Subject: New propane grill for next season

Hello,

We sell garden and patio equipment to homeowners, and we need a stainless steel propane grill on a closed, wheeled cart. It should have a searing burner at one side, a work shelf at the other, and a rear burner for spit roasting. Our customers cook for a family and guests, leave the grill outdoors all year, and roll it away alone. We plan on 10,000 a year.

Cooking: at least 0.28 m² of main grid, 850 to 1,050 mm above the ground. We want at least 13 kW under it, in three or more separately set zones, 3.5 kW for searing and 2.5 kW for the spit. Our spit has 12.7 mm bushes and must turn with the lid shut. The lid should lift with less than 50 N and stay open by itself. Grease must come out without tools.

Gas: a 20 lb cylinder, 311 mm across, up to 470 mm high and 17 kg full, with a foot ring of 198 to 204 mm and a Type 1 valve. It stands inside the cart and must come forward at least 200 mm for changing. Burner pressure is 2.74 kPa.

Electricity: 120 V through an earthed plug. The grids must be lit after dark, with no mains voltage near the food. Every burner must light without matches, even during a power cut.

Size and handling: at most 1,800 mm wide, 600 mm deep and 1,350 mm high with the lid shut, not counting the cord, and 90 kg without the cylinder. It must stand on a 15 degree slope with or without a cylinder, and carry 150 N on either side surface. One press of the foot (allow 500 N) must park it, with no more than 60 mm of rolling afterwards.

We cut, press, fold, weld, machine, polish and powder coat ourselves. Regular suppliers make our castings, mouldings, forgings, wire goods, enamel and glass, and sell us gas and electrical parts.

Regards,
Product manager, outdoor cooking

---

## What the patio and the cylinder ask for

I expect about 81 kg for the grill. With a 17 kg cylinder that is 98 kg, or 960 N, roughly half on each end of the cart. The other cases are 150 N at a shelf's outer edge, 500 N on the brake pedal, and tipping forward on a slope.

## Fire above propane

Heights above the ground set the layout:

- Deck at 105 mm. A 470 mm cylinder, held 12 mm above it by the tray, ends at 587 mm.
- A galvanised heat shield at 701 mm, 114 mm above it, under all but the left 30 mm of the firebox.
- Grease tray runners at about 750 mm, burner axes at 816 mm, grid tops at 942 mm.

The cart is 940 mm wide. The firebox stands to the left, which leaves a bay on the right for hoses and leads. A vented shaft behind the firebox takes the rear burner's gas line. No hose or lead crosses the fire.

| Choice | Taken | Alternative | Why it loses |
|---|---|---|---|
| Main burners | Four U-shaped tubes | Four straight tubes | Two port rows only 19 mm apart leave 125 mm or more between burners, and the flame must jump from row to row |
| Ground contact | Two wheels, two casters | Two wheels, two feet | Lifting at the push bar takes 960 × 426 / 1,265 = 323 N |
| Parking | Pawl on a shared axle | Two braked casters | Needs two presses of the foot |
| Cylinder | Tray on slides | Loose on the deck | At 200 mm forward its centre is 18 mm from the deck's edge |
| Open lid | Leans past its pivots | Gas struts | Lifting needs only about 29 N, so struts add parts beside the fire for nothing |

## Even heat from four tubes

A 1.05 mm orifice has 0.866 mm². Propane at 2.74 kPa leaves at about 54 m/s. With a discharge factor of 0.85 and 95 MJ/m³, that gives 3.8 kW per burner and 15.2 kW in all.

Each burner is 19 × 1 mm tube with legs 76 mm apart. One unbroken row of 72 ports, 2.4 mm across, follows the outside of the U, so one spark lights the whole row. A folded tamer above each burner spreads heat and sheds grease.

The burner is screwed down at its rear. Over 295 mm and a 480 K rise it grows 295 × 17e-6 × 480 = 2.4 mm towards the jet. The orifice starts 7 mm inside the mouth, so growth only takes it deeper. Sideways, the jet alone locates the mouth: the 20.8 mm air shutter passes a 26 mm keyhole in the firebox front. A close hole there would fight the jet over tolerances.

## Searing and spit roasting

Both use ceramic tile burners. The rear one's 36 mm deep pan fits the shaft, and its tile is centred at the spit's height. By the same sum, the 1.15 and 0.95 mm orifices give about 4.5 and 3.1 kW. The total is about 23 kW, within a 26 kW regulator. The rear valve closes if its flame goes out.

The spit rests in 15 mm slots. The lid's slot widens at its rear edge so that the lid swings clear of the bush.

The slots carry the spit but cannot turn it. A battery motor must, which isn't in the model yet. It is to hang on the two tines of a 64 mm wide bracket on the left shelf, with its socket in line with the spit, 88 mm above the shelf.

## A lid that holds itself up

The skin is about 742 × 643 × 1 mm, or 3.8 kg; ends, handle and fittings bring the lid to about 6 kg. Its centre of mass is 210 mm ahead of the pivots and the handle 425 mm, so lifting takes 6 × 9.81 × 210 / 425 = 29 N. At 94 degrees the weight is behind the pivots and the lid rests on the rear baffle.

## Rolling, parking and changing gas

The 190 mm wheels sit on flats of a 12 mm axle that also carries a disc with 12 notches. The next notch is at most π × 190 / 12 = 50 mm of rolling away. Treading the pedal frees it from a ball detent, and a spring lifts its pawl into the disc. The braking force runs through the pedal's pivot, so it cannot push the pawl out. The sill of a window in the base's skirt takes the tread.

On a 15 degree slope, locked wheels that carry half the weight need a friction of tan 15° / 0.5 = 0.54 to hold. Bare polypropylene gives about 0.3 on stone and dry rubber about 0.7, so the wheels have snapped-on rubber tyres and the casters rubber treads. With the wheels uphill they carry less, and 0.7 holds only a centre of mass below (0.5 / tan 15° - 1 / 0.7) × 831 = 364 mm. Ours is higher, so the casters must lock too.

The cylinder's foot ring drops into a 206 mm opening in the tray, and a winged bolt clamps it. The tray runs out 260 mm. Its slides lock there, as a free tray could roll back onto fingers with 17 kg; a lever on each slide frees it. A spring plunger latches it when home; a bent tongue on the base lifts the plunger's pin as the tray returns.

Each shelf hangs on four M6 bolts in two rows 108 mm apart. With 150 N at its edge, 300 mm out, each upper bolt pulls 150 × 300 / 108 / 2 = 208 N.

## Materials and processes at 10,000 a year

| Pieces | Material | Process | What it asks of the shape |
|---|---|---|---|
| Base, spit bracket; cart panels; doors, trims | Stainless 430: 2; 1; 0.8 mm | Blank, pierce, fold | One thickness, corner reliefs, holes clear of bends |
| Firebox, lid, side housing | Stainless 304, 1 mm | Blank, fold, weld | Lapped flanges with electrode access |
| Burners | Stainless 304 tube | Bend, press end shut, drill | 38 mm radius, straights between bends |
| Grids, rack | Stainless 304 rod | Cut, resistance weld | Rods cross and touch |
| Grease and drip trays; burner pans, shutters | Stainless 430; 304 | Draw, trim, pierce | Generous corner radii |
| Cylinder tray, brake brackets, heat shield | Galvanised steel, 1 to 2.5 mm | Blank, fold | As for the panels |
| Axle, brake disc; manifold | Steel S355; S235, zinc plated | Saw and mill, blank; bend | Plated after welding or brazing |
| Knobs, bezels, pedal, door handle seats | Zinc, chromed | Die cast | Draft, cored walls |
| Lid handle seats | Aluminium A380, chromed | Die cast | Open underside, air gap |
| Wheels, caps; axle mounts | Polypropylene; PA6-GF30 | Injection mould | Even walls, draft |

## Bought parts

Valves, regulator and hoses, ceramic tiles, electrodes, casters, tyres, slides, plungers, magnets and all fasteners but the lid's pivot screws are bought. An AA cell drives a six-outlet spark module, so ignition needs no mains. A 36 W transformer low on the back panel feeds three 10 W lamps at 12 V.

Two lamps sit behind the main grids and cannot reach the searing grid. The third stands on a post on the top panel, clear of both lids and the spit, 290 mm from the middle of that grid. Its 130 lm, spread over half a sphere, give 130 / (2π × 0.29²) × 0.61 = 150 lx there, ordinary room light. The other two give 2 × 130 / (2π × 0.487²) × 0.36 = 63 lx at the front edge of the main grids, less the rack's shade.

## Order of assembly

1. Weld the firebox, lid, grids and capped control panels.
2. Fit casters, axle, brake, wheels and cylinder tray to the base.
3. Add side and back panels, heat shield, rail, trims, doors and front baffle.
4. Fit the rear burner and two lamps to the firebox; screw it to the cart.
5. Clamp the valves to the manifold, leak test, and mount them with the control panel.
6. Add rear baffle, top panel with its lamp, burners, electrodes, shelf with its spit bracket, and side burner; connect hoses and leads.
7. Lay in tamers, grids and trays; hang the lid.

## Against the brief

| Target | Verdict |
|---|---|
| Grid 0.28 m² | **Missed**: 697 × 374 mm = 0.26 m² |
| Grid height | Met: 942 mm, within 850 to 1,050 |
| Heat and zones | Met by calculation: 15.2 kW in four zones (13 in three asked), 4.5 and 3.1 kW (3.5 and 2.5 asked); to be tested |
| Spit with lid shut | The bushes fit the 15 mm slots; a motor for the bracket has to be chosen, and turning tested |
| Lid | Met by calculation: 29 N of 50, stays open |
| Grease without tools | Met: tray slides out |
| Cylinder fit and travel | Met: 114 mm free above a 470 mm cylinder; travel 260 mm, 200 asked |
| Lighting | Met by calculation: two 12 V lamps give the main grids' front edge about 63 lx, and a third gives the searing grid about 150 lx |
| Mains | Met: earthed NEMA 5-15 plug; mains ends at the transformer, over 500 mm below the grids |
| Ignition | AA cell for sparks at all six burners; lighting to be tested |
| Size | Met: 1,622 × about 545 × 1,194 mm, within 1,800 × 600 × 1,350 |
| Mass 90 kg | About 81 kg estimated; to be weighed |
| Outdoors all year, rolled by one person | To be tested |
| 15 degree slope | **Missed**: tips at about 13 degrees without a cylinder, 14 with an empty one, and with only two wheels locked it swings round at about 10 on dry ground and may slip sooner on wet; to be tested |
| 150 N on a side | Stands: 58 N·m against 304 N·m at the casters; sheet strength to be tested |
| Parking | Met: 50 mm of 60; 500 N tread to be tested |

The grids need 28 mm more depth. The 600 mm limit allows that, so the firebox and cart must grow by as much. How the burners, lid, panels and gas lines follow has to be worked out.

Tipping is limited by the casters, which already swivel about 1 mm behind the front trim. The front wheel and caster must move forward under the control panel; how far, and the toe room left, has to be worked out. Rubber alone does not hold the cart there. With its front downhill, the free casters let it swing round the locked wheels: 960 × sin 15° × 0.426 = 106 N·m turns it, and dry rubber resists with only 480 × 0.7 × 0.205 = 69 N·m, enough for about 10 degrees. On wet ground even rubber may fall below the friction of 0.54. So the pedal must lock the casters too. A linkage that reaches them while they swivel has to be worked out.

Three other weak spots stay open. Both wheels turn together, so they skid in a bend; on dry rubber that takes about 480 × 0.7 × 205 / 1,265 = 54 N at the push bar, and I have yet to ask you whether that suits your customers. The tray's plunger could jam on the tongue if friction is high; the tongue would then need less than its 15 degrees. The third and fourth burners stand 166 mm apart against 144 mm elsewhere, so evenness needs a cooking test; a cool strip there would mean moving them closer.

The model you will see next does not have the deeper grids, the wheel and caster further forward, the locked casters or the spit motor. All four hold up its release.

design.py (build123d, millimetres) builds the pieces and their assembly, and ends with product, the parts list, where each made piece names the folder of its shop programs. Its other words: bodies: what moves as one, the first standing still; joins: how the copies of a body hold; joints: a tree, each at 0 in the pose drawn; after: joints that move first; holds_by: the pair that keeps a setting, or hand, or load; stops: copies that meet at the end of a range; followers: pushed along until they touch; rolls: how it runs on the floor; springs: their two ends; cables: drawn only; order: each copy with the way it comes from, and how far; show: about six seconds of the product at work; comes_out: pulls right out; along: threaded on before the wire is fixed; carries: the load of its use; yearly: how many are made in a year; spec: the ratings, loads, sizes and flows of such a product; turn: leaves its place by turning. Part 1 of 4:

FILE: design.py
"""Stainless propane cart grill: four main burners, a rear and a side infrared burner."""
from functools import cache
from math import acos, atan, atan2, copysign, cos, degrees, hypot, pi, radians, sin, tan

from build123d import *

# x = 0 is the middle of the cart and y = 0 its back.

# Sheet. The inside radius of a bend is one thickness unless it is given.
T, THIN, TRAY_T, BASE_T, THICK, BRACE_T, STRAP_T = 1, 0.8, 1.2, 2, 2, 2.5, 3
RELIEF = 3  # a flange stops so far from a corner
LIP, CAP_LIP = 25, 47  # widths of screwed flanges
PILOT, CLEAR, CLEAR_M6, CLINCH_HOLE, CLINCH_M4 = 3.2, 4.8, 7, 8.7, 5.4
PLAY = 0.3  # of stamped and cast fits

# Cart
COUNTER, DECK, SKIRT, HALF, FRONT, FACE = 950, 105, 63, 470, -405, -432
WALL_H = COUNTER - DECK
RAIL_TOP, RAIL_H = 637, 42  # above the deck
TRIM_W, TRIM_R = 174, 20
VENT_L, VENT_W, VENT_PITCH, VENT_GAP, VENT_Y = 70, 9, 19.5, 88, -195
VENT_ROWS = [52 + k * VENT_PITCH for k in range(4)] + [380 + k * VENT_PITCH for k in range(4)]
TOP_VENTS = (-105, -85)  # from the counter
GROMMET_Y, GROMMET_Z, GROMMET_HOLE, BUSH_HOLE = -374, 418, 28, 12
DOOR_W, DOOR_H, DOOR_D, HINGE_X = 290.5, 698, 16, 284
HINGE_D, HINGE_BUSH = 5, 7
SHIELD_X, SHIELD_HALF = -82, 356
HANDLE_X, HANDLE_Z, HANDLE_L, HANDLE_OUT, HANDLE_D = 58, 333, 136, 36, 13
SEAT_W, SEAT_H, SOCKET, SEAT_SCREW = 22, 30, 6, 7.5
WHEEL_D, WHEEL_W, WHEEL_X, HUB_L, AXLE_D, AXLE_FLAT = 190, 22, 426, 13.5, 12, 4.5
AXLE_Z, AXLE_L = WHEEL_D / 2, -FACE - 2 * (WHEEL_W - HUB_L)
UNDER = DECK - BASE_T
RIM_R = WHEEL_D / 2 - 4  # the tyre fills the rest
MOUNT_L, MOUNT_PITCH, AXLE_THREAD, BEAD_Z = 24, 36, 14, 16
DRIVE_D, DRIVE_T, PEG_D, PEG_RING, RIBS = 54, 4, 5, 17, 8
PEDAL_X, PEDAL_Y, PEDAL_Z, PEDAL_NECK, PEDAL_SWING = 456, -228, 76, 20, 18
PAD_Z, PAD_T, NECK_TOP, NECK_BOTTOM = -2.5, 9, 13, -11  # heights from the pedal's pivot
FORK_BOTTOM, FORK_RIB, PEDAL_PIN, DOWEL_D, DOWEL_XS, DOWEL_Z = -15, 4, 6, 5, (-28.5, -60), -9.5  # pawl and detent
SPRING_X, SPRING_TOP, SPRING_D, SPRING_WIRE, SPRING_FREE, BRAKE_FLOOR = -14, -12, 9, 1, 30, -30
BALL_D, BALL_RISE, BALL_STROKE, PLUNGER_L, BRAKE_END = 6, 2.9, 2, 23, -72
DISC_D, DISC_T, DISC_ROOT, DISC_NOTCH, DISC_TEETH, BRAKE_HALF = 46, 3, 16.5, 5.6, 12, 14
CASTER_X, CASTER_YS, CASTER_D, CASTER_TRAIL = -405, (-369, -54), 75, 22  # as far out as they can swivel
TANK_X, TANK_Y, TANK_BACK, TANK_FOOT, WING_L = 60, -202, 12, 200, 100
TANK_SEAT, CRADLE_FRONT = 206, -110  # the seat takes the foot ring of a 20 lb cylinder, 198 to 204
LOCK_AT, LOCK_D, LOCK_STROKE = (-125, -155), 6, 8
RAMP_Y, RAMP_L, RAMP_W, RAMP_ANGLE, RAMP_WINDOW = -370, 27, 16, 15, 12  # lifts the lock's pin
TRAY_W, TRAY_L, TRAY_TOP, SLIDE_W, SLIDE_Z, SLIDE_RUN, SLIDE_ACCESS = 300, 350, 52, 12.7, 28, 260, 9

# Head: heights from the counter
DROP, NOSE, CHIN = -176, -502, -517
FASCIA = [(FRONT, 0), (NOSE, 0), (NOSE, -25), (-437, -65), (CHIN, -145), (CHIN, DROP)]
KNOB_XS, SIDE_KNOB_X, SWITCH_X, IGNITER_X = (-327, -183, -39, 127, 298), 613, -407, 392
KNOB_Y, KNOB_Z, KNOB_TILT, KNOB_LIFT, KNOB_PUSH, KNOB_TURN = -481, -109, 30, 12, 2.5, 180
STEM_D, STEM_FLAT, SET_L, BEZEL_PITCH, BEZEL_T = 8, 2.5, 12, 28, 1.5
TUBE_D, TUBE_R, PORT_DEPTH, PORT_RISE, JET_DEPTH, STRAP_PITCH = 19, 38, 32, 20, 51, 29
MODULE_H, CELL_Z, MODULE_NUT, SADDLE_SEAL = 50, -41.5, 2.5, 1.2
WINDOW, ACCESS = (348, -115, 136, 90), 12  # ways for the leads and for a screwdriver
TUBE_WALL = 1.5  # manifold and push bar
MOUTH, JET_Y = -391, -384  # the orifice stands 7 inside the burner
SHUTTER_D, SHUTTER_L, SHUTTER_R, SHUTTER_BORE = 20.8, 26, 3, 9.6
KEYHOLE_D, KEYHOLE_SLOT, JET_D, JET_TIP, JET_NOSE = 26, (10, 17), 9, 4, 5  # the jet alone locates the burner's mouth
AIR_D, AIR_AT, SHUTTER_PILOT = 12, 10, 2.3
BURNER_Z = KNOB_Z - JET_DEPTH * sin(radians(KNOB_TILT))
BURNER_FEEDS, BURNER_SWAY, BURNER_FLAT = (38, 31.5, 166.5, 248), 40, 15
PORT_D, PORT_PITCH, PORT_COUNTS = 2.4, 7, (22, 21, 29)  # on the feed leg, the bend and the return leg
MANIFOLD_START, MANIFOLD_FEEDS, MANIFOLD_HOLE = -385, (710, 60), 6
FIRE_X, FIRE_HALF, FIRE_FRONT, FIRE_BACK, FIRE_BOTTOM = -100, 368, -394, -16, -174
STEP, GRID_LEDGE, TAMER_LEDGE, RACK_LEDGE, RUNNER, TAB_Y = 12, -14, -100, 136, -199, -96
HOOD_Y, HOOD_KNEE, HOOD_TOP, BAFFLE_KNEE, LAMP_X, LAMP_Z = -43, 191, (-59, 214), 104, 290, 168
LINER_GAP, TAMER_HALF, TAMER_EDGE = 16, 68, 7
GRID_D, GRID_W, GRID_L, GRID_RODS, GRID_CROSS = 6, 231, 374, 12, (-135, 0, 135)
RACK_D, RACK_L, RACK_Y, RACK_HALF, WIRE_D, WIRE_L, RACK_WIRES, HOOK_X = 6, 730, -85, 31, 4, 116, 20, 215
SET_DOWN = 0.04
LID_HALF, LID_TOP, LID_BACK, LID_EDGE, LID_R, PIVOT_Y, PIVOT_Z = 372, 244, 3, 138, 40, -54, 79
LID_SHAPE = [(LID_BACK, 153), (-61, LID_TOP, 5), (-286, LID_TOP, LID_R), (FRONT, 75, LID_R)]
PIVOT_D, PIVOT_SHOULDER, PIVOT_THREAD, PIVOT_HEAD, PIVOT_KEY = 8, 3.5, 10, (14, 4), (5, 3)
SPIT_Y, SPIT_Z, SPIT_SLOT = -146, 88, 15
BAR_D, GRIP_X, GRIP_Z, GRIP_OUT, GRIP_IN, GRIP_SOCKET, SPACER_T = 22, 316, 22, 68, 46, 8, 6
GRIP_FOOT, GRIP_BORE = 5.2, 4
GRIP_TUBE, GRIP_HOLES, GRIP_GAP = 17, (7, 26), (12.5, 8)  # above the seat's open underside
DIAL_UP, BADGE_UP = 115, 48  # along the lid's slope
BADGE_X, DIAL_H, DIAL_HOLE = -305, 5, 8.4
SHELF_W, SHELF_BACK, PUSH_Z, PUSH_SPAN, PUSH_OUT, PUSH_R = 300, 10, -30, 320, 61, 33
FLANGE_L, FLANGE_W, FLANGE_T, BOLT_ZS, CAP_SCREW, CAP_ZS = 52, 35, 8, (-12, -48, -120), 38, (-66, -136)
SIDE_W, WELL_HALF, WELL_FRONT, WELL_BACK, WELL_LEDGE, WELL_FLOOR = 302, 106, -348, -61, -21, -75
ROD_Y, ROD_Z, ROD_D = -72, -8, 5
SEAR, REAR, SEAR_Y, REAR_Z = (130, 200, 74), (56, 300, 36), -200, SPIT_Z  # burners: width, length, depth
TILE_T, TILE_TAPE, TILE_SEAL = 12, 3, 2
VENTURI, VENTURI_HALF = [(0, 14), (8, 10), (18, 8), (30, 8), (100, 10)], 23  # distance from the mouth, inside radius
SIDE_GRID_L, SIDE_GRID_W, SIDE_RODS, SIDE_CROSS, WELL_STEP, WELL_NOTCH = 210, 202, 9, (-85, 0, 85), 15, 3
DRIP_W, DRIP_Z, DRIP_H, DRIP_BACK = 220, -171, 12, 3

# Sizes that follow from these
WHEEL_BORE, WHEEL_NOTCH, TRAY_FACE = (AXLE_D + 0.3, AXLE_FLAT + 0.15, True), WHEEL_X - WHEEL_D / 2 - 13, FACE - 8
FIRE_Y, WELL_Y, VENTURI_L = (FIRE_FRONT + FIRE_BACK) / 2, (WELL_FRONT + WELL_BACK) / 2, VENTURI[-1][0]
TRAY_FRONT_W, TOP_W = 2 * (FIRE_X + HALF), HALF - T - (FIRE_X + FIRE_HALF + T)
TRAY_TRIM_W = 2 * HALF - TRAY_FRONT_W - 4
GRIP_L, DOOR_TUBE_L = 2 * (GRIP_X - GRIP_IN + GRIP_SOCKET) - 0.4, HANDLE_L + 2 * SOCKET - 0.4
ROD_L, SHUTTER_Z = SIDE_W - T - 0.6, AIR_AT + SHUTTER_R - SHUTTER_L
BOLT_Y = (FRONT + SHELF_BACK) / 2
BOLT_YS = [BOLT_Y + s * PUSH_SPAN / 2 for s in (-1, 1)]

# Drawn pans: outside width, length, depth and corner radius, and the sheet
BURNER_PANS = {size: (size[0] - 14, size[1] - 14, size[2], corner, T) for size, corner in ((SEAR, 20), (REAR, 10))}
PAN_FLANGE, TRIM_OFF = (31, 15), 5
GREASE_PAN = (2 * FIRE_HALF - 4, -2 * T - TRAY_FACE, DROP - 3 - RUNNER + TRIM_OFF, 12, THIN)
DRIP_PAN = (DRIP_W, DRIP_BACK - FRONT - T, DRIP_H + TRIM_OFF, 10, THIN)

# Frames in which the pieces are drawn
SIDES, ALONG_X, ALONG_Y = (-1, 1), Rot(0, 90, 0), Rot(90, 0, 0)
CART, HEAD, FIRE = Pos(0, 0, DECK), Pos(0, 0, COUNTER), Pos(FIRE_X, 0, COUNTER)
SHELF, SIDE = Pos(-HALF - SHELF_W / 2, 0, COUNTER), Pos(HALF + SIDE_W / 2, 0, COUNTER)
CAPS = [(HEAD, 2 * HALF), (SHELF, SHELF_W), (SIDE, SIDE_W)]
WALL = {s: Pos(s * HALF, 0, DECK) for s in SIDES}
CHEEK = {s: FIRE * Pos(s * FIRE_HALF, 0, 0) for s in SIDES}
LINER = {s: CHEEK[s] * Pos(0, FIRE_Y, 0) * Rot(0, 0, 90 - 90 * s) for s in SIDES}
LEDGE = {s: SIDE * Pos(0, WELL_Y, 0) * Rot(0, 0, 90 - 90 * s) for s in SIDES}
DOOR = {s: Pos(s * HINGE_X, FACE + DOOR_D / 2, DECK - SKIRT) for s in SIDES}
HINGES = [DOOR[s] * p for s in SIDES for p in (Pos(0, 0, -1), Pos(0, 0, DOOR_H + 1.5) * Rot(0, 180, 0))]
DOOR_BUSHES = [DOOR[s] * p for s in SIDES for p in (Pos(), Pos(0, 0, DOOR_H) * Rot(0, 180, 0))]
HINGE_PINS = [DOOR[s] * Pos(0, 0, z) for s in SIDES for z in (3, DOOR_H + 1.5 + THICK)]
HANDLE = {s: Pos(s * HANDLE_X, FACE, DECK - SKIRT + HANDLE_Z) * Rot(90, 0, 0) for s in SIDES}
SEATS = {s: [HANDLE[s] * Rot(0, 0, a) * Pos(0, (HANDLE_L + SEAT_H) / 2, 0) for a in (0, 180)] for s in SIDES}
AXLE = Pos(WHEEL_X, FACE / 2, AXLE_Z)
WHEELS = [AXLE * Rot(a, 0, 0) * Pos(0, 0, -FACE / 2 - WHEEL_W) for a in (90, -90)]
MOUNTS = [Pos(WHEEL_X, FACE / 2 + s * (-FACE / 2 - WHEEL_W - 0.5 - MOUNT_L / 2), UNDER) * Rot(180, 0, 0) for s in SIDES]
PEDAL = Pos(PEDAL_X, PEDAL_Y, PEDAL_Z)
DOWELS = [PEDAL * Pos(x, PEDAL_NECK / 2, DOWEL_Z) * ALONG_Y for x in DOWEL_XS]
BALL = PEDAL * Pos(DOWEL_XS[1] - (((BALL_D + DOWEL_D) / 2) ** 2 - BALL_RISE ** 2) ** 0.5, 0, DOWEL_Z + BALL_RISE) * ALONG_X
BRAKE_WALL = PEDAL * Pos(BRAKE_END, 0, DOWEL_Z + BALL_RISE) * ALONG_X
SPRING_SEAT, PEDAL_JOURNAL = PEDAL * Pos(SPRING_X, 0, BRAKE_FLOOR), PEDAL * Pos(0, -BRAKE_HALF, 0) * ALONG_Y
CASTERS, CASTER_HUB = [Pos(CASTER_X, y, UNDER) for y in CASTER_YS], Pos(-CASTER_TRAIL, 0, CASTER_D / 2 - UNDER)
TANK = Pos(TANK_X, TANK_Y, DECK)
CRADLE, LOCK = TANK * Pos(0, TANK_BACK, 0), TANK * Pos(*LOCK_AT, TRAY_TOP)
BRACKETS = [TANK * Rot(0, 0, a) * Pos(TRAY_W / 2 + SLIDE_W, 0, 0) for a in (180, 0)]
SLIDES = [TANK * Pos(0, 0, SLIDE_Z) * Rot(0, a, 0) * Pos(TRAY_W / 2, 0, 0) for a in (180, 0)]
PANEL, STEM = Rot(45, 0, 0), Rot(90 - KNOB_TILT, 0, 0)
VALVES = [HEAD * Pos(x, KNOB_Y, KNOB_Z) for x in (*KNOB_XS, SIDE_KNOB_X)]
KNOBS, SET_SCREW = [v * STEM * Pos(0, 0, KNOB_LIFT) for v in VALVES], Pos(0, -STEM_FLAT - SET_L, 13) * Rot(90, 0, 0)
SET_HOLE, SET_DEPTH = SET_SCREW * Pos(0, 0, 4), SET_L + 4
SWITCH, IGNITER = (HEAD * Pos(x, KNOB_Y, KNOB_Z) * PANEL for x in (SWITCH_X, IGNITER_X))
PORT, INLET = STEM * Pos(0, PORT_RISE, -PORT_DEPTH), STEM * Pos(0, 0, -PORT_DEPTH) * Rot(-90, 0, 0)
MANIFOLD = HEAD * Pos(MANIFOLD_START, KNOB_Y, KNOB_Z) * Pos(PORT.position)
TEE = MANIFOLD * Pos(MANIFOLD_FEEDS[0] + TUBE_R, TUBE_R + MANIFOLD_FEEDS[1], 0)
STRAPS = [v * PORT * Rot(-90, 0, 0) * Pos(0, 0, TUBE_D / 2) for v in VALVES[:5]]
BURNERS = [HEAD * Pos(x, MOUTH, BURNER_Z) for x in KNOB_XS[:4]]
SHUTTERS = [b * Pos(0, SHUTTER_L - SHUTTER_R, 0) * Rot(-90, 0, 0) for b in BURNERS]
ELECTRODES = [HEAD * Pos(x - TUBE_R - 22, FIRE_FRONT + 2 * STEP, BURNER_Z) * Rot(-90, 0, 0) for x in KNOB_XS[:4]]
BURNER_RAIL = FIRE * Pos(0, TAB_Y, BURNER_Z - TUBE_D / 2 - THICK)
TOP, TRAY_TRIM = HEAD * Pos(HALF - T - TOP_W / 2, 0, 0), HEAD * Pos(HALF - TRAY_TRIM_W / 2, 0, 0)
GRIDS = [FIRE * Pos(k * (GRID_W + 2), FIRE_Y, GRID_LEDGE) for k in (-1, 0, 1)]
RACK, SIDE_GRID = FIRE * Pos(0, RACK_Y, RACK_LEDGE), SIDE * Pos(0, WELL_Y, WELL_LEDGE - WELL_NOTCH)
LAMPS = [FIRE * Pos(s * LAMP_X, HOOD_Y, LAMP_Z) * ALONG_Y for s in SIDES]
LAMP_SOCKET = Pos(0, -10, 0)
POST_LAMP, SPIT_MOUNT = HEAD * Pos(430, -28, 0), HEAD * Pos(-520, SPIT_Y, 0)
SEAR_PAN = SIDE * Pos(0, SEAR_Y, WELL_FLOOR - 2 * T)
REAR_PAN = FIRE * Pos(0, HOOD_Y + 2 * T, REAR_Z) * Rot(90, 0, 0) * Rot(0, 0, 90)
SEAR_INLET = Pos(SIDE_KNOB_X - SIDE.position.X, -BURNER_PANS[SEAR][1] / 2 - VENTURI_L, BURNER_Z - WELL_FLOOR + 2 * T)
REAR_INLET = Pos(0, -BURNER_PANS[REAR][1] / 2 - VENTURI_L, -REAR[2] / 2)
VENTURIS = [p * Rot(0, a, 0) for p in (REAR_PAN * REAR_INLET, SEAR_PAN * SEAR_INLET) for a in (0, 180)]
ELBOW = Pos((REAR_PAN * REAR_INLET).position)
REAR_POSTS = [REAR_PAN * Pos(-REAR[0] / 2 - 16, y, 2 * T) * Rot(0, 0, 180) for y in (-50, 50)]
SEAR_POST = SEAR_PAN * Pos(SEAR[0] / 2 + 16, 0, 2 * T)
HINGE_ROD = SIDE * Pos(-T / 2, ROD_Y, ROD_Z) * Rot(0, 90, 0)
SLOPE = FIRE * Pos(0, *LID_SHAPE[3][:2]) * Rot(degrees(atan2(LID_TOP - LID_SHAPE[3][1], LID_SHAPE[2][0] - FRONT)), 0, 0)
DIAL, BADGE = SLOPE * Pos(0, DIAL_UP, 0), SLOPE * Pos(BADGE_X, BADGE_UP, 0)
GRIP = {s: FIRE * Pos(s * GRIP_X, FRONT - SPACER_T, GRIP_Z) for s in SIDES}
PIVOT = {s: CHEEK[s] * Pos(s * T, PIVOT_Y, PIVOT_Z) * Rot(0, 90 * s, 0) for s in SIDES}
BRACES = [f * Pos(sx * (w / 2 - T), y, 0) * Rot(0, 0, 90 * k) for f, w, back in ((SHELF, SHELF_W, SHELF_BACK), (SIDE, SIDE_W, 0))
          for k, (sx, y) in enumerate(((-1, FRONT + T), (1, FRONT + T), (1, back - T), (-1, back - T)))]
NUT_RAILS = [HEAD * Pos(s * (HALF - 2 * T), BOLT_Y, BOLT_ZS[0]) * Rot(0, 0, 90 + 90 * s) for s in SIDES]
PUSH = SHELF * Pos(-SHELF_W / 2, BOLT_Y, PUSH_Z)
FLANGES = [PUSH * Pos(0, s * PUSH_SPAN / 2, 0) * Rot(0, -90, 0) for s in SIDES]
MAGNETS = [CART * Pos(s * 40, FRONT, z) * Rot(90, 0, 0) for z in (-SKIRT / 2, RAIL_TOP - RAIL_H / 2) for s in SIDES]
TRANSFORMER = CART * Pos(-300, -T, 290) * Rot(90, 0, 0)
GLAND, PLUG = CART * Pos(-390, 0, 150) * Rot(-90, 0, 0), Pos(-300, 60, 0)
EARTH = CART * Pos(-400, -T, 215) * Rot(90, 0, 0)
CYLINDER = CRADLE * Pos(0, (TANK_SEAT - TANK_FOOT) / 2, TRAY_TOP - 40)
OUTLET = CYLINDER * Pos(0, -45, 415) * Rot(90, 0, 0)
GROMMET = WALL[1] * Pos(-T / 2, GROMMET_Y, GROMMET_Z) * Rot(0, 90, 0)
BUSHES = [Pos(e.position.X, FRONT + T, e.position.Z) * Rot(-90, 0, 0) for e in ELECTRODES] + [SIDE * Pos(60, FRONT + T, -100) * Rot(-90, 0, 0)]
EDGING = HEAD * Pos(WINDOW[0], FRONT + T, WINDOW[1]) * Rot(90, 0, 0)

# Where the hinged pieces meet their stops
edge_y, edge_z = LID_BACK - T - PIVOT_Y, LID_EDGE - PIVOT_Z
LID_OPEN = degrees(atan2(edge_z, edge_y) + acos((T - PIVOT_Y) / hypot(edge_y, edge_z)))
SIDE_LID_OPEN = 2 * degrees(atan((WELL_BACK - ROD_Y) / -ROD_Z))
jamb_x, jamb_y = HALF - TRIM_W - HINGE_X + 2 * THIN, DOOR_D / 2 - 2 * THIN
DOOR_OPEN = degrees(atan2(jamb_x, jamb_y) + acos((DOOR_D / 2 + 2 * THIN) / hypot(jamb_x, jamb_y)))

X, Y, Z = Vector(1, 0, 0), Vector(0, 1, 0), Vector(0, 0, 1)


def screws(frames, out, points):
    """Places of screws in each frame; their heads look along out."""
    frames = frames if isinstance(frames, list) else [frames]
    return [f * Plane(origin=p, z_dir=out).location for f in frames for p in points]


def both(row):
    return row(-1) + row(1)


def flange_points(size, z):
    return [(s * (size[0] / 2 + 16), k * (size[1] / 2 - 20), z) for s in SIDES for k in SIDES]


# Screws, by what they hold
EDGE = HALF - LIP / 2

TAPPED = {
    "mounts": screws(MOUNTS, Z, [(s * MOUNT_PITCH / 2, 0, 3) for s in SIDES]),
    "brake": screws(PEDAL, -Z, [(x, s * (BRAKE_HALF + 12), UNDER - PEDAL_Z - BRACE_T) for x in (-50, -13) for s in SIDES]),
    "brackets": screws(BRACKETS, Z, [(16, y, THICK) for y in (-150, 150)]),
    "sides": screws(CART, Z, [(s * EDGE, y, T) for s in SIDES for y in (-360, -80)]),
    "back": screws(CART, Y, [(s * EDGE, 0, z) for s in SIDES for z in (120, 460, 800)]),
    "back foot": screws(CART, Z, [(x, -15, T) for x in (-320, 280)]),
    "rail": screws(CART, -Y, [(s * EDGE, FRONT, RAIL_TOP - z) for s in SIDES for z in (11, 31)]),
    "magnets": screws(MAGNETS[:2], -Z, [(x, 0, -BASE_T) for x in (-12, 12)]),
    "upper magnets": screws(MAGNETS[2:], -Z, [(x, 0, -T) for x in (-12, 12)]),
    "transformer": screws(TRANSFORMER, -Z, [(x, 0, -T) for x in (-52, 52)]),
    "shield back": screws(CART, Y, [(SHIELD_X + x, 0, RAIL_TOP - RAIL_H + 16) for x in (-300, 300)]),
    "shield front": screws(CART, -Z, [(SHIELD_X + x, FRONT + 16, RAIL_TOP - RAIL_H) for x in (-300, 300)]),
    "hinges": screws(HINGES, -Y, [(0, FRONT - FACE - DOOR_D / 2 - THIN - THICK, z) for z in (13, 29)]),
    "left handle": screws(SEATS[-1], -Z, [(0, SEAT_SCREW, -THIN)]),
    "right handle": screws(SEATS[1], -Z, [(0, SEAT_SCREW, -THIN)]),
    "trims": screws(CART, Z, [(s * 420, FRONT + 14, RAIL_TOP + THIN) for s in SIDES]),
    "tray trim": screws(HEAD, -Z, [(x, CHIN + 16, DROP - THIN) for x in (320, 430)]),
    "control panel": screws(HEAD, Y, [(s * (HALF - CAP_SCREW), FRONT + 2 * T, z) for s in SIDES for z in CAP_ZS]),
    "firebox left": screws(LINER[-1], -X, [(0, y, -48) for y in (-100, 100)]),
    "firebox right": screws(LINER[1], -X, [(0, y, -48) for y in (-100, 100)]),
    "baffle sides": screws(FIRE, Y, [(s * (FIRE_HALF - 11), T, z) for s in SIDES for z in (9, 85)]),
    "baffle foot": screws(FIRE, Y, [(x, T, -28) for x in (-180, 180)]),
    "burners": screws(BURNERS, Z, [(0, TAB_Y - MOUTH, -TUBE_D / 2)]),
    "electrodes": screws(ELECTRODES, Z, [(0, -14, T)]),
    "lamps": screws(LAMPS, -Z, [(x, 0, -T) for x in (-25, 25)]),
    "rear burner": screws(REAR_PAN, Z, flange_points(REAR, 2 * T)),
    "rear posts": screws(REAR_POSTS, Z, [(0, -14, T)]),
    "sear burner": screws(SEAR_PAN, -Z, flange_points(SEAR, -T)),
    "sear post": screws(SEAR_POST, Z, [(0, -14, T)]),
    "spit bracket": screws(SPIT_MOUNT, Z, [(22, s * 22, THICK) for s in SIDES]),
    "shelf panel": screws(SHELF, Y, [(s * (SHELF_W / 2 - CAP_SCREW), FRONT + T + BRACE_T, z) for s in SIDES for z in CAP_ZS]),
    "side panel": screws(SIDE, Y, [(s * (SIDE_W / 2 - CAP_SCREW), FRONT + T + BRACE_T, z) for s in SIDES for z in CAP_ZS]),
}
STRAP_SCREWS = screws(STRAPS, Z, [(0, s * STRAP_PITCH / 2, STRAP_T) for s in SIDES])
M4 = {
    "bezels": screws([v * PANEL for v in VALVES[:5]], Z, [(s * BEZEL_PITCH / 2, 0, BEZEL_T) for s in SIDES]),
    "side bezel": screws(VALVES[5] * PANEL, Z, [(s * BEZEL_PITCH / 2, 0, BEZEL_T) for s in SIDES]),
    "elbow": screws(ELBOW, -Y, [(x, -REAR[2] / 2 - 2 * T, 16) for x in (12, 26)]),
}
M6 = {
    "casters": screws(CASTERS, -Z, [(28 * s, 22 * k, -3) for s in SIDES for k in SIDES]),
    "wheels": screws(WHEELS, Z, [(0, 0, HUB_L + 1.6)]),
}
BOLTS = {name: screws(HEAD, X * s, [(s * (HALF + T + BRACE_T), y, z) for z in BOLT_ZS[0::2] for y in BOLT_YS])
         for name, s in (("shelf", -1), ("side", 1))}
GRIP_SCREWS = screws(list(GRIP.values()), Y, [(0, SPACER_T + T + THICK, z) for z in GRIP_HOLES])
EARTH_SCREW, PEG_SCREW = screws(EARTH, -Z, [(0, 0, -T)]), screws(SPRING_SEAT, -Z, [(0, 0, -BRACE_T)])
PUSH_SCREWS = screws(FLANGES, -Z, [(z - PUSH_Z, 0, -T - BRACE_T) for z in BOLT_ZS[:2]])
RAIL_SCREWS = screws(SLIDES, -X, [(SLIDE_W - 1.5, y, 0) for y in (-110, 110)])  # low heads, inside the slides
RUNNER_SCREWS = screws(SLIDES, X, [(1.5, y, 0) for y in (-140, 140)])
RAIL_NUTS = [p * Pos(0, 0, -1.5 - THICK) * Rot(180, 0, 0) for p in RAIL_SCREWS]
RUNNER_NUTS = [p * Pos(0, 0, -1.5 - TRAY_T) * Rot(180, 0, 0) for p in RUNNER_SCREWS]
SHUTTER_SCREWS = screws(BURNERS, Z, [(0, AIR_AT, SHUTTER_D / 2)])
WING_SCREW = screws(CRADLE, -Y, [(0, TANK_SEAT / 2 - TANK_FOOT - WING_L, SLIDE_Z)])
NUTS = {  # self-clinching, on the far face of the sheet
    "Base-1": [p * Pos(0, 0, -3 - BASE_T) * Rot(180, 0, 0) for p in M6["casters"]],
    **{f"Nut rail-{k + 1}": screws(rail, X, [(THICK, y - BOLT_Y, 0) for y in BOLT_YS]) for k, rail in enumerate(NUT_RAILS)},
    "Right panel-1": [p * Pos(0, 0, -BRACE_T - 2 * T) * Rot(180, 0, 0) for p in BOLTS["side"][2:]],
    "Left firebox side-1": [p * Pos(0, 0, -BRACE_T - 3 * T) * Rot(180, 0, 0) for p in BOLTS["shelf"][2:]],
    "Cylinder cradle-1": screws(CRADLE, Y, [(0, CRADLE_FRONT, SLIDE_Z)]),
}

UP, DOWN = (Align.CENTER, Align.CENTER, Align.MIN), (Align.CENTER, Align.CENTER, Align.MAX)
CUT = Mode.SUBTRACT


# Features that many pieces share. Each works in the BuildPart that calls it.
def outline(points):
    """A sketch from corners (u, v) or (u, v, radius)."""
    with BuildSketch() as sketch:
        Polygon([p[:2] for p in points], align=None)
        for p in points:
            if len(p) > 2:
                fillet(sketch.vertices().sort_by_distance((*p[:2], 0))[0], p[2])
    return sketch.sketch


def prism(axis, points, start, end, mode=Mode.ADD):
    """Extrudes an outline along "x" (its points are y, z), "y" (x, z) or "z" (x, y)."""
    plane, way = {"x": (Plane.YZ, X), "y": (Plane.XZ, Y), "z": (Plane.XY, Z)}[axis]
    extrude(Pos(way * min(start, end)) * (plane * outline(points)), abs(end - start), dir=way, mode=mode)


def inset(points, by):
    """The corners moved to the left of a closed outline, their radii with them."""
    corners, moved = [Vector(*p[:2]) for p in points], []
    lefts = [Z.cross(b - a).normalized() for a, b in zip(corners, corners[1:] + corners[:1])]
    for p, corner, a, b in zip(points, corners, lefts[-1:] + lefts, lefts):
        corner += (a + b) * (by / (1 + a.dot(b)))
        moved.append((corner.X, corner.Y, *[r - by * copysign(1, a.cross(b).Z) for r in p[2:]]))
    return moved


def drafted(points, high, draft, mode=Mode.ADD):
    """Extrudes an anticlockwise outline from z = 0 with draft."""
    loft([outline(points).face(), Pos(0, 0, high) * outline(inset(points, high * tan(radians(draft)))).face()], ruled=True, mode=mode)


def fold(axis, points, start, end, t=T):
    """Sheet folded along points. The metal lies left of the line, or right if t is negative."""
    corners = [Vector(*p[:2]) for p in points]
    lefts = [Z.cross(b - a).normalized() for a, b in zip(corners, corners[1:])]
    near, far = [], []
    for p, corner, a, b in zip(points, corners, lefts[:1] + lefts, lefts + lefts[-1:]):
        other, turn = corner + (a + b) * (t / (1 + a.dot(b))), a.cross(b).Z * t
        outer = p[2] if len(p) > 2 else 2 * abs(t)
        radii = [(outer,), (outer - abs(t),)][::1 if turn > 0 else -1] if abs(turn) > 1e-6 else [(), ()]
        near.append((corner.X, corner.Y, *radii[0]))
        far.append((other.X, other.Y, *radii[1]))
    prism(axis, near + far[::-1], start, end)


def pan(width, y0, y1, floor, rim, t=T, safe=0):
    """A floor with four folded walls; floor is the height of its outer face. The edge on the side safe is turned in."""
    t = t if rim > floor else -t
    left, right = ([(s * (width / 2 - 12), rim)] * (s == safe) for s in SIDES)
    fold("y", [*left, (-width / 2, rim), (-width / 2, floor), (width / 2, floor), (width / 2, rim), *right], y0 + RELIEF, y1 - RELIEF, t)
    fold("x", [(y0, rim), (y0, floor), (y1, floor), (y1, rim)], RELIEF - width / 2, width / 2 - RELIEF, t)


def end_tabs(back, way, low, high):
    """Laps for spot welds at both ends of a firebox wall, folded along y from its face at y = back."""
    fold("z", [(-FIRE_HALF, back + way * 13), (-FIRE_HALF, back), (FIRE_HALF, back), (FIRE_HALF, back + way * 13)], low, high, way * T)


def pan_face(width, length, deep, corner, t, under):
    """All that lies above the upper (under = 0) or the lower face (under = t) of a drawn pan with its flange at z = 0."""
    back = t - under
    with BuildPart() as form:
        with BuildSketch(Plane.XY.offset(-under)):
            RectangleRounded(width - 2 * back, length - 2 * back, corner - back)
        extrude(amount=t - deep)
        fillet(form.edges().group_by(Axis.Z)[0], 5 * t - back)
        block(Pos(0, 0, -under), width + 2 * deep + 80, length + 2 * deep + 80, 20 + under)
        fillet(form.faces().filter_by(Plane.XY).sort_by(Axis.Z)[1].inner_wires()[0].edges(), 4 * t + back)
    return form.part


def drawn(*size):
    add(pan_face(*size, size[-1]))
    add(pan_face(*size, 0), mode=CUT)


def holes(frame, places, d, depth=6):
    """Holes under the screws at places, in a piece that is drawn in frame."""
    with Locations([frame.inverse() * p for p in places]):
        Cylinder(d / 2, depth, align=DOWN, mode=CUT)


def tapped_hole(place, d, core, depth):
    """A blind metric thread under place, drilled two pitches deeper."""
    floor = -depth - 2 * (d - core)
    section = outline([(0, 0), (0, floor - 0.3 * core), (core / 2, floor), (core / 2, -depth), (d / 2, -depth), (d / 2, 0)])
    revolve(place * (Plane.XZ * section), Axis(place.position, Plane(place).z_dir), mode=CUT)


def tapped(*names):
    return [p for name in names for p in TAPPED[name]]


def slots(plane, points, length, width, r=None, angle=0):
    """Round-ended slots, or windows with corners of radius r, through the sheet that lies at plane."""
    with BuildSketch(plane) as sketch:
        with Locations(points):
            RectangleRounded(length, width, r, angle) if r else SlotOverall(length, width, angle)
    extrude(sketch.sketch, 3, both=True, mode=CUT)


def turned(points, mode=Mode.ADD, arc=360):
    """Revolves an outline of (radius, z) about z."""
    revolve(Plane.XZ * outline(points), Axis.Z, arc, mode=mode)


def pin(place, d, length, mode=Mode.ADD):
    """A cylinder that stands on place."""
    with Locations(place):
        Cylinder(d / 2, length, align=UP, mode=mode)


def block(place, x, y, z, mode=Mode.ADD):
    """A box that stands on place."""
    with Locations(place):
        Box(x, y, z, align=UP, mode=mode)


def flatted(d, flat, two=False):
    """The section of a shaft with a flat toward -y, or with two."""
    with BuildSketch() as sketch:
        Circle(d / 2)
        split(bisect_by=Plane.XZ.offset(flat), keep=Keep.BOTTOM)
        if two:
            split(bisect_by=Plane.XZ.offset(-flat), keep=Keep.TOP)
    return sketch.sketch


@cache
def make_bar(d, length, wall=0):
    """A plain rod, disc or tube along z."""
    with BuildPart() as bar:
        Cylinder(d / 2, length)
        if wall:
            Hole(d / 2 - wall)
    return bar.part


def bent_tube(d, wall, steps):
    """Sweeps a tube along +x from the origin; steps are lengths and (radius, angle to the left)."""
    at, way = Vector(), X
    with BuildLine() as path:
        for step in steps:
            edge = JernArc(at, way, *step) if isinstance(step, tuple) else Line(at, at + way * step)
            at, way = edge @ 1, edge % 1
    with BuildSketch(Plane.YZ) as ring:
        Circle(d / 2)
        Circle(d / 2 - wall, mode=CUT)
    sweep(ring.sketch, path.line)
    return at


def stadium(thick, wide, z):
    """Four edges round the z axis at height z: a circle if thick = wide, else a flat along y."""
    x, y = (thick / 2, (wide - thick) / 2) if wide > thick else (thick / 2 * cos(1), wide / 2 * sin(1))
    ends = [Edge.make_three_point_arc((s * x, s * y, z), (0, s * wide / 2, z), (-s * x, s * y, z)) for s in SIDES]
    flanks = [[(s * x, -s * y, z), (s * thick / 2, 0, z), (s * x, s * y, z)] for s in SIDES]
    flanks = [Edge.make_line(a, c) if wide > thick else Edge.make_three_point_arc(a, b, c) for a, b, c in flanks]
    return Face(Wire([flanks[0], ends[0], flanks[1], ends[1]]))


def pressed_end(plane, d, wall, length):
    """A tube's end, pressed shut beyond plane; the flat stands along the plane's y."""
    wide, run, bore = pi * (d - wall) / 2 + wall, 1.2 * d, d - 2 * wall
    with BuildPart() as end:
        loft([stadium(d, d, 0), stadium(2 * wall, wide, run)], ruled=True)
        extrude(stadium(2 * wall, wide, run), length, dir=Z)
        loft([stadium(bore, bore, 0), stadium(0.1, wide - 2 * wall, run)], ruled=True, mode=CUT)
    add(plane * end.part)


# Cart
@cache
def make_base():
    relief = RELIEF + BASE_T
    with BuildPart() as base:
        fold("y", [(HALF, -SKIRT), (HALF, 0), (-HALF, 0), (-HALF, -SKIRT)], FRONT + relief, -WHEEL_W - 2, BASE_T)
        fold("x", [(0, -SKIRT), (0, 0), (-50, 0)], relief - HALF, WHEEL_NOTCH, BASE_T)
        fold("x", [(-50, 0), (FRONT, 0), (FRONT, -SKIRT)], relief - HALF, WHEEL_X - 40, BASE_T)
        block(Pos(WHEEL_X, FRONT + relief, -BASE_T), 80 - 2 * relief, 2 * relief, BASE_T)  # over the front axle mount
        # The pedal's window ends its travel both ways, and its sill takes the tread
        swing = radians(PEDAL_SWING)
        sill = NECK_BOTTOM / cos(swing) - (HALF - PEDAL_X) * tan(swing)
        slots(Plane.YZ.offset(HALF), [(PEDAL_Y, PEDAL_Z - DECK + (sill + NECK_TOP) / 2)], PEDAL_NECK + 2, NECK_TOP - sill, 1)
        for y in (FRONT, 0):  # the casters swing through the skirts
            slots(Plane.XZ.offset(-y), [(CASTER_X - 22, -SKIRT)], 160, 2 * (CASTER_D + 6 - DECK + SKIRT), 20)
        holes(CART, [LOCK * Pos(0, 0, -TRAY_TOP)], LOCK_D + 1)
        # The lock's pin comes in by a window in the front edge and rides up a tongue that is bent down
        x, drop = LOCK.position.X, RAMP_L * tan(radians(RAMP_ANGLE))
        block(Pos(x, FRONT, -RAMP_WINDOW), RAMP_W + 2 * RELIEF, 2 * (RAMP_Y + RELIEF - FRONT), RAMP_WINDOW, CUT)
        fold("x", [(RAMP_Y + RELIEF, 0), (RAMP_Y, 0), (RAMP_Y - RAMP_L, -drop)], x - RAMP_W / 2, x + RAMP_W / 2, BASE_T)
        slots(Plane.XY, [(WHEEL_X, PEDAL_Y)], DISC_D + 6, 8)  # for the brake disc
        slots(Plane.XY, [(TANK_X + x, TANK_Y + y * 20) for x in (-50, 50) for y in range(-3, 4)], VENT_L, VENT_W)
        holes(CART, tapped("mounts", "brake", "brackets", "sides", "back foot", "hinges"), PILOT)
        holes(CART, tapped("magnets"), CLEAR)
        holes(CART, NUTS["Base-1"], CLINCH_HOLE)
    return base.part


@cache
def make_side_panel(s):
    """s = -1 is the left one, 1 the right one."""
    t, rear_from = s * T, WHEEL_D + 5 - DECK if s > 0 else RELIEF
    with BuildPart() as panel:
        fold("y", [(-s * 22, 0), (0, 0), (0, WALL_H)], FRONT + T + RELIEF, -WHEEL_W - 2, t)
        for wide, low, high in ((LIP, RELIEF, WALL_H + RUNNER - 5), (CAP_LIP, WALL_H + DROP, WALL_H - RELIEF)):  # the grease tray passes between
            fold("z", [(-s * wide, FRONT + T), (0, FRONT + T), (0, -50)], low, high, t)
        fold("z", [(0, -50), (0, -T), (-s * LIP, -T)], rear_from, WALL_H - RELIEF, t)
        rows = VENT_ROWS + [WALL_H + z for z in TOP_VENTS]
        slots(Plane.YZ, [(VENT_Y + k * VENT_GAP, z) for k in (-1, 0, 1) for z in rows], VENT_L, VENT_W)
        holes(WALL[s], tapped("back", "rail", "firebox left"), PILOT)
        holes(WALL[s], tapped("sides", "control panel"), CLEAR)
        holes(WALL[s], BOLTS["shelf"] + BOLTS["side"][:2], CLEAR_M6)
        if s > 0:
            holes(WALL[s], NUTS["Right panel-1"], CLINCH_HOLE)
            holes(WALL[s], [GROMMET * Pos(0, 0, T)], GROMMET_HOLE)
    return panel.part


@cache
def make_back_panel():
    top = WALL_H + GRID_LEDGE - T
    with BuildPart() as panel:
        prism("y", [(-HALF, RELIEF), (WHEEL_NOTCH, RELIEF), (WHEEL_NOTCH, WHEEL_D + 8 - DECK, 60), (HALF, WHEEL_D + 8 - DECK),
                    (HALF, top), (-HALF, top)], -T, 0)
        fold("x", [(-LIP, 0), (0, 0), (0, 20)], LIP + RELIEF - HALF, WHEEL_NOTCH)
        rows = [130 + k * VENT_PITCH for k in range(3)] + VENT_ROWS[4:7] + [720, 740]
        slots(Plane.XZ, [(k * 130, z) for k in range(-2, 3) for z in rows], 100, VENT_W)
        holes(CART, tapped("back", "back foot", "shield back", "transformer") + EARTH_SCREW, CLEAR)
        holes(CART, tapped("baffle foot"), PILOT)
        holes(CART, [GLAND], 16.5)
    return panel.part


@cache
def make_front_rail():
    low, back = RAIL_TOP - RAIL_H, FRONT + LIP
    with BuildPart() as rail:
        fold("x", [(back, RAIL_TOP), (FRONT, RAIL_TOP), (FRONT, low), (back, low)], LIP + RELIEF - HALF, HALF - LIP - RELIEF)
        prism("y", [(-HALF, low + RELIEF), (HALF, low + RELIEF), (HALF, RAIL_TOP - RELIEF), (-HALF, RAIL_TOP - RELIEF)], FRONT, FRONT + T)
        holes(CART, tapped("rail", "shield front", "upper magnets"), CLEAR)
        holes(CART, tapped("hinges", "trims"), PILOT)
    return rail.part


@cache
def make_heat_shield():
    floor, half = RAIL_TOP - RAIL_H + T, SHIELD_HALF
    with BuildPart() as shield:
        fold("x", [(FRONT + 5, floor), (-T, floor), (-T, floor + LIP)], RELIEF - half, half - RELIEF)
        fold("y", [(-half, floor + 12), (-half, floor), (half, floor), (half, floor + 12)], FRONT + 5, -T - RELIEF)
        holes(CART * Pos(SHIELD_X, 0, 0), tapped("shield back", "shield front"), PILOT)
    return shield.part

@cache
def make_trim(s):
    jamb, top, t = -s * TRIM_W, RAIL_TOP + THIN, s * THIN
    with BuildPart() as trim:
        fold("z", [(jamb - s * LIP, FRONT - THIN), (jamb, FRONT - THIN), (jamb, FACE), (0, FACE, TRIM_R), (0, FRONT)], -SKIRT, top - RELIEF, t)
        fold("x", [(FRONT + 22, top), (FACE, top), (FACE, top - 20)], jamb + s * RELIEF, -s * 30, THIN)
        if s > 0:  # round the wheel
            r, x, z = WHEEL_D / 2 + 7, WHEEL_X - HALF, AXLE_Z - DECK
            prism("y", [(x - r, z - r), (5, z - r), (5, z + r), (x - r, z + r, r)], FACE - 1, FRONT + 1, CUT)
        holes(WALL[s], tapped("hinges", "trims"), CLEAR)
    return trim.part

@cache
def make_door(s):
    hinge, free, face, back = s * DOOR_D / 2, s * (DOOR_D / 2 - DOOR_W), -DOOR_D / 2, DOOR_D / 2
    with BuildPart() as door:
        fold("z", [(free, back), (free, face), (hinge, face), (hinge, back)], RELIEF, DOOR_H - RELIEF, s * THIN)
        fold("x", [(back, DOOR_H), (face, DOOR_H), (face, 0), (back, 0)], free + s * 2, hinge - s * 2, THIN)
        holes(DOOR[s], HINGE_PINS, HINGE_BUSH)
        holes(DOOR[s], tapped("left handle", "right handle"), CLEAR)
    return door.part


@cache
def make_hinge_bracket():
    back = FRONT - FACE - DOOR_D / 2 - THIN
    with BuildPart() as bracket:
        fold("x", [(-DOOR_D / 2, -THICK), (back, -THICK), (back, 37)], -10, 10, THICK)
        holes(Pos(), [Pos()], HINGE_D + PLAY)
        holes(HINGES[0], tapped("hinges")[:2], CLEAR)
    return bracket.part


@cache
def make_door_seat():
    """Stands on the door; the tube leaves toward -y."""
    high, nose, wall = HANDLE_OUT + 9, 13, 2.2
    head = Pos(0, (nose - SEAT_H) / 2 + 0.8, high)
    with BuildPart() as hollow:  # cored from the door's side
        with BuildSketch():
            RectangleRounded(SEAT_W - 2 * wall, SEAT_H - 2 * wall, 1.5)
        with BuildSketch(head * Pos(0, 0.3, -wall)):
            RectangleRounded(17.5 - 2 * wall, nose + 0.6 - 2 * wall, 1.5)
        loft()
        floor, ledge = SOCKET + 1.5 - SEAT_H / 2, HANDLE_OUT - HANDLE_D / 2 - wall
        prism("x", [(-SEAT_H, ledge), (floor, ledge, 1), (floor + 0.5, high), (-SEAT_H, high)], -SEAT_W, SEAT_W, CUT)
        drafted([(-3.5, SEAT_SCREW - 3.5, 3), (3.5, SEAT_SCREW - 3.5, 3), (3.5, SEAT_H), (-3.5, SEAT_H)], high, -1, CUT)
    with BuildPart() as seat:
        with BuildSketch():
            RectangleRounded(SEAT_W, SEAT_H, 3)
        with BuildSketch(head):
            RectangleRounded(17.5, nose, 3)
        loft()
        fillet(seat.faces().sort_by(Axis.Z)[-1].edges(), 2)
        add(hollow.part, mode=CUT)
        pin(Pos(0, SOCKET - SEAT_H / 2, HANDLE_OUT) * Rot(90, 0, 0), HANDLE_D + PLAY, SOCKET + 1, CUT)
        with Locations((0, SEAT_SCREW)):  # the screw forms its thread
            Cone(1.85, 1.6, 11, align=UP, mode=CUT)
    return seat.part


@cache
def make_axle():
    with BuildPart() as axle:
        Cylinder(AXLE_D / 2, AXLE_L, rotation=(90, 0, 0))
        for end in (Rot(90, 0, 0), Rot(-90, 0, 0)):
            tapped_hole(end * Pos(0, 0, AXLE_L / 2), 6, 5, AXLE_THREAD)
        with Locations([(0, s * (AXLE_L - HUB_L) / 2, k * (AXLE_FLAT + 1.5)) for s in SIDES for k in SIDES]):
            Box(AXLE_D, HUB_L, 3, mode=CUT)
    return axle.part


@cache
def make_axle_mount():
    drop = UNDER - AXLE_Z
    with BuildPart() as mount:
        drafted([(-9.4, -MOUNT_L / 2), (9.4, -MOUNT_L / 2), (9.4, MOUNT_L / 2), (-9.4, MOUNT_L / 2)], drop + 9, 1)
        fillet(mount.faces().sort_by(Axis.Z)[-1].edges().filter_by(Axis.Y), 8)
        with BuildSketch():
            RectangleRounded(MOUNT_PITCH + 14, MOUNT_L - 2, 3)
        extrude(amount=3)
        pin(Pos(0, MOUNT_L / 2, drop) * Rot(90, 0, 0), AXLE_D + PLAY, MOUNT_L, CUT)
        holes(MOUNTS[0], tapped("mounts")[:2], CLEAR)
    return mount.part


@cache
def make_wheel():
    """Its closed face lies on z = 0; the cap covers the ribs. The tyre sits between a low bead and a lip."""
    r = RIM_R
    with BuildPart() as wheel:
        turned([(0, 0), (r, 0), (r, 1.5), (r - 0.4, 2.5), (r - 0.2, WHEEL_W - 2), (r + 1.5, WHEEL_W - 2), (r + 1.5, WHEEL_W),
                (r - 4, WHEEL_W), (r - 4.2, BEAD_Z + 0.5), (r - 3.7, BEAD_Z + 0.5), (r - 3.7, BEAD_Z - 0.5),
                (r - 4.4, 14), (r - 4.7, 3, 1), (10.2, 3, 1), (10, HUB_L), (0, HUB_L)])
        with BuildSketch(Plane.XY.offset(3)):  # ribs
            with PolarLocations((r + 6) / 2, RIBS):
                Rectangle(r - 12, 2.4)
        extrude(amount=HUB_L - 3.5, taper=1)
        with Locations((0, 0, HUB_L - DRIVE_T)):  # seat and pegs for the drive plate
            Cone(DRIVE_D / 2 + 1, DRIVE_D / 2 + 1.2, DRIVE_T, align=UP, mode=CUT)
        with PolarLocations(PEG_RING, RIBS):
            Cone(PEG_D / 2 + 0.2, PEG_D / 2 - 0.05, HUB_L - 0.5, align=UP)
        extrude(flatted(*WHEEL_BORE), HUB_L, mode=CUT)
    return wheel.part


@cache
def make_tyre():
    """Rubber, stretched over the wheel's bead from its closed face."""
    r, tread = RIM_R, WHEEL_D / 2
    with BuildPart() as tyre:
        turned([(r - 0.4, 2.5), (r, 1.5), (tread, 1.5), (tread, WHEEL_W - 2), (r - 0.2, WHEEL_W - 2)])
        with PolarLocations(tread + 0.3, 60, 3):
            Cone(1.3, 0.9, WHEEL_W, align=UP, mode=CUT)
    return tyre.part


@cache
def make_drive_plate():
    """Takes the braking torque from the wheel's pegs to the axle's flats."""
    with BuildPart() as plate:
        with BuildSketch() as sketch:
            Circle(DRIVE_D / 2)
            add(flatted(*WHEEL_BORE), mode=CUT)
            fillet(sketch.face().inner_wires()[0].vertices().filter_by(lambda v: abs(v.Y) > 1), 0.8)
            with PolarLocations(PEG_RING, RIBS):
                Circle(PEG_D / 2 + 0.3, mode=CUT)
        extrude(amount=DRIVE_T)
    return plate.part


@cache
def make_wheel_cap():
    r = RIM_R
    with BuildPart() as cap:  # its bead snaps into the rim's groove
        turned([(0, WHEEL_W), (0, WHEEL_W - 1.8), (r - 6.2, WHEEL_W - 1.8, 0.8), (r - 6, 14.3), (r - 4.6, 14.3), (r - 3.8, BEAD_Z - 0.4),
                (r - 3.8, BEAD_Z + 0.4), (r - 4.3, BEAD_Z + 0.4), (r - 4.4, WHEEL_W)])
    return cap.part


@cache
def make_brake_disc():
    """Round tooth tips lead the pawl into notches with parallel flanks."""
    with BuildPart() as disc:
        with BuildSketch() as sketch:
            Circle(DISC_D / 2)
            with PolarLocations(DISC_ROOT + 10, DISC_TEETH):
                SlotOverall(20, DISC_NOTCH, mode=CUT)
            fillet(sketch.vertices().filter_by(lambda v: hypot(v.X, v.Y) > DISC_D / 2 - 0.1), 2.3)
            Circle((AXLE_D + PLAY) / 2, mode=CUT)
        extrude(amount=DISC_T / 2, both=True)
    return disc.part


@cache
def make_brake_bracket(s):
    """Two cheeks carry the pedal, and their notches back the axle against the braking force.
    The front one (s = -1) has the spring's floor and the detent's wall."""
    top, floor, axle, edge = UNDER - PEDAL_Z - BRACE_T, BRAKE_FLOOR - BRACE_T, WHEEL_X - PEDAL_X, BRAKE_HALF + 22
    low, half, tab = AXLE_Z - PEDAL_Z - AXLE_D / 2 - 1.5, AXLE_D / 2 + 0.5, BRAKE_HALF - 2 * BRACE_T
    foot = [(-BRAKE_HALF, floor), (tab, floor)] if s < 0 else [(BRAKE_HALF, -12)]
    with BuildPart() as bracket:
        fold("x", [(s * edge, top), (s * BRAKE_HALF, top), *foot], -59, 9, -s * BRACE_T)
        if s < 0:
            fold("y", [(BRAKE_END - BRACE_T, 4), (BRAKE_END - BRACE_T, floor), (-50, floor)], -tab, tab, BRACE_T)
            holes(PEDAL, [BRAKE_WALL], 10.2)
            holes(PEDAL, PEG_SCREW, 3.4)
        prism("y", [(axle - half, low, 4), (axle + half, low, 4), (axle + half, UNDER), (axle - half, UNDER)], -edge, edge, CUT)
        holes(PEDAL, [PEDAL_JOURNAL], PEDAL_PIN + PLAY, 2 * BRAKE_HALF)
        holes(PEDAL, tapped("brake"), CLEAR)
    return bracket.part


@cache
def make_pedal(machined=True):
    """Trodden out of its detent, it lets the spring lift the pawl into the disc. The braking force then runs through the pivot."""
    neck, gap, tail = PEDAL_NECK / 2, PEDAL_NECK / 2 - FORK_RIB, DOWEL_XS[1] - 5
    top, low, seat, peg = NECK_TOP - PAD_Z, PAD_Z - FORK_BOTTOM, PAD_Z - SPRING_TOP, SPRING_D / 2 - SPRING_WIRE - 0.3
    pad = [(21, -22, 17), (79, -25, 20), (79, 25, 20), (21, 22, 17)]
    with BuildPart() as beam:
        drafted([(-7, -neck), (26, -neck), (26, neck), (-7, neck)], top, 1)
        prism("y", [(14.5, top), (26, PAD_T - 1), (27, top)], -neck, neck, CUT)
    with BuildPart() as fork:  # hangs below the parting
        for s in SIDES:
            y0, y1 = sorted((s * gap, s * neck))
            drafted([(tail, y0), (50, y0), (50, y1), (tail, y1)], low, 1)
        prism("y", [(51, 0), (51, low), (-4, low), (0, PAD_Z - NECK_BOTTOM), (20, PAD_Z - NECK_BOTTOM), (50, 0)], -neck, neck, CUT)
        prism("y", [(tail - 1, low - 4), (tail + 3, low), (tail - 1, low)], -neck, neck, CUT)
        block(Pos(SPRING_X, 0, 0), SPRING_D, 2 * gap + 1, seat)
        drafted([(SPRING_X - 6, -gap), (SPRING_X + 6, -gap), (SPRING_X + 6, gap), (SPRING_X - 6, gap)], seat - 2.5, 1, CUT)
        with Locations((SPRING_X, 0, seat)):
            Cone(peg, peg - 0.3, low - seat, align=UP)
    with BuildPart() as pedal:
        drafted(pad, PAD_T, 2)
        fillet(pedal.faces().sort_by(Axis.Z)[-1].edges(), 2)
        add(beam.part)
        drafted(inset(pad, 3), 6, 3, CUT)
        drafted([(-8, -gap), (18, -gap), (18, gap), (-8, gap)], 10, 1, CUT)
        for s in SIDES:  # ribs under the pad
            y0, y1 = sorted((s * gap, s * neck))
            drafted([(22, y0), (50, y0), (50, y1), (22, y1)], 7, -1)
        add(fork.part.mirror(Plane.XY))
        if machined:
            for place, d in pedal_holes():
                holes(Pos(), [place], d, PEDAL_NECK)
    return pedal.part


def pedal_holes():
    """Place, from the pad's underside, and reamed diameter of the holes for the pressed-in pivot, pawl and detent pins."""
    bores = [(0, 0, PEDAL_PIN), *[(x, DOWEL_Z, DOWEL_D) for x in DOWEL_XS]]
    return [(Pos(x, -PEDAL_NECK / 2, z - PAD_Z) * ALONG_Y, d - 0.03) for x, z, d in bores]


@cache
def make_slide_bracket():
    with BuildPart() as bracket:
        fold("y", [(0, 46), (0, 0), (LIP, 0)], -TRAY_L / 2, TRAY_L / 2, THICK)
        holes(BRACKETS[1], tapped("brackets"), CLEAR)
        holes(BRACKETS[1], RAIL_NUTS, CLINCH_M4)
        holes(BRACKETS[1], [p * Pos(0, 0, SLIDE_W + 1) for p in RUNNER_SCREWS], SLIDE_ACCESS)
    return bracket.part


@cache
def make_cylinder_tray():
    with BuildPart() as tray:
        pan(TRAY_W, -TRAY_L / 2, TRAY_L / 2, TRAY_TOP, 8, TRAY_T)
        holes(Pos(), [Pos(0, TANK_BACK, TRAY_TOP)], TANK_SEAT)
        slots(Plane.XZ.offset(TRAY_L / 2), [(s * 80, SLIDE_Z) for s in SIDES], 90, 22)
        holes(TANK, RUNNER_NUTS, CLINCH_M4)
        holes(TANK, WING_SCREW, CLEAR_M6, 20)
        holes(TANK, [LOCK], 12.3)
    return tray.part


@cache
def make_cylinder_cradle():
    """The retaining bolt runs in its front wall and presses the foot ring against its rear wall.
    That wall is flush with the tray's opening, and the bolt's nut lies outside it."""
    front, back, top, floor = CRADLE_FRONT, TANK_SEAT / 2, TRAY_TOP - TRAY_T, 10
    with BuildPart() as cradle:
        fold("x", [(front - 22, top), (front, top), (front, floor), (back, floor), (back, top), (back + 22, top)], -35, 35, -THICK)
        holes(CRADLE, NUTS["Cylinder cradle-1"], CLINCH_HOLE)
    return cradle.part
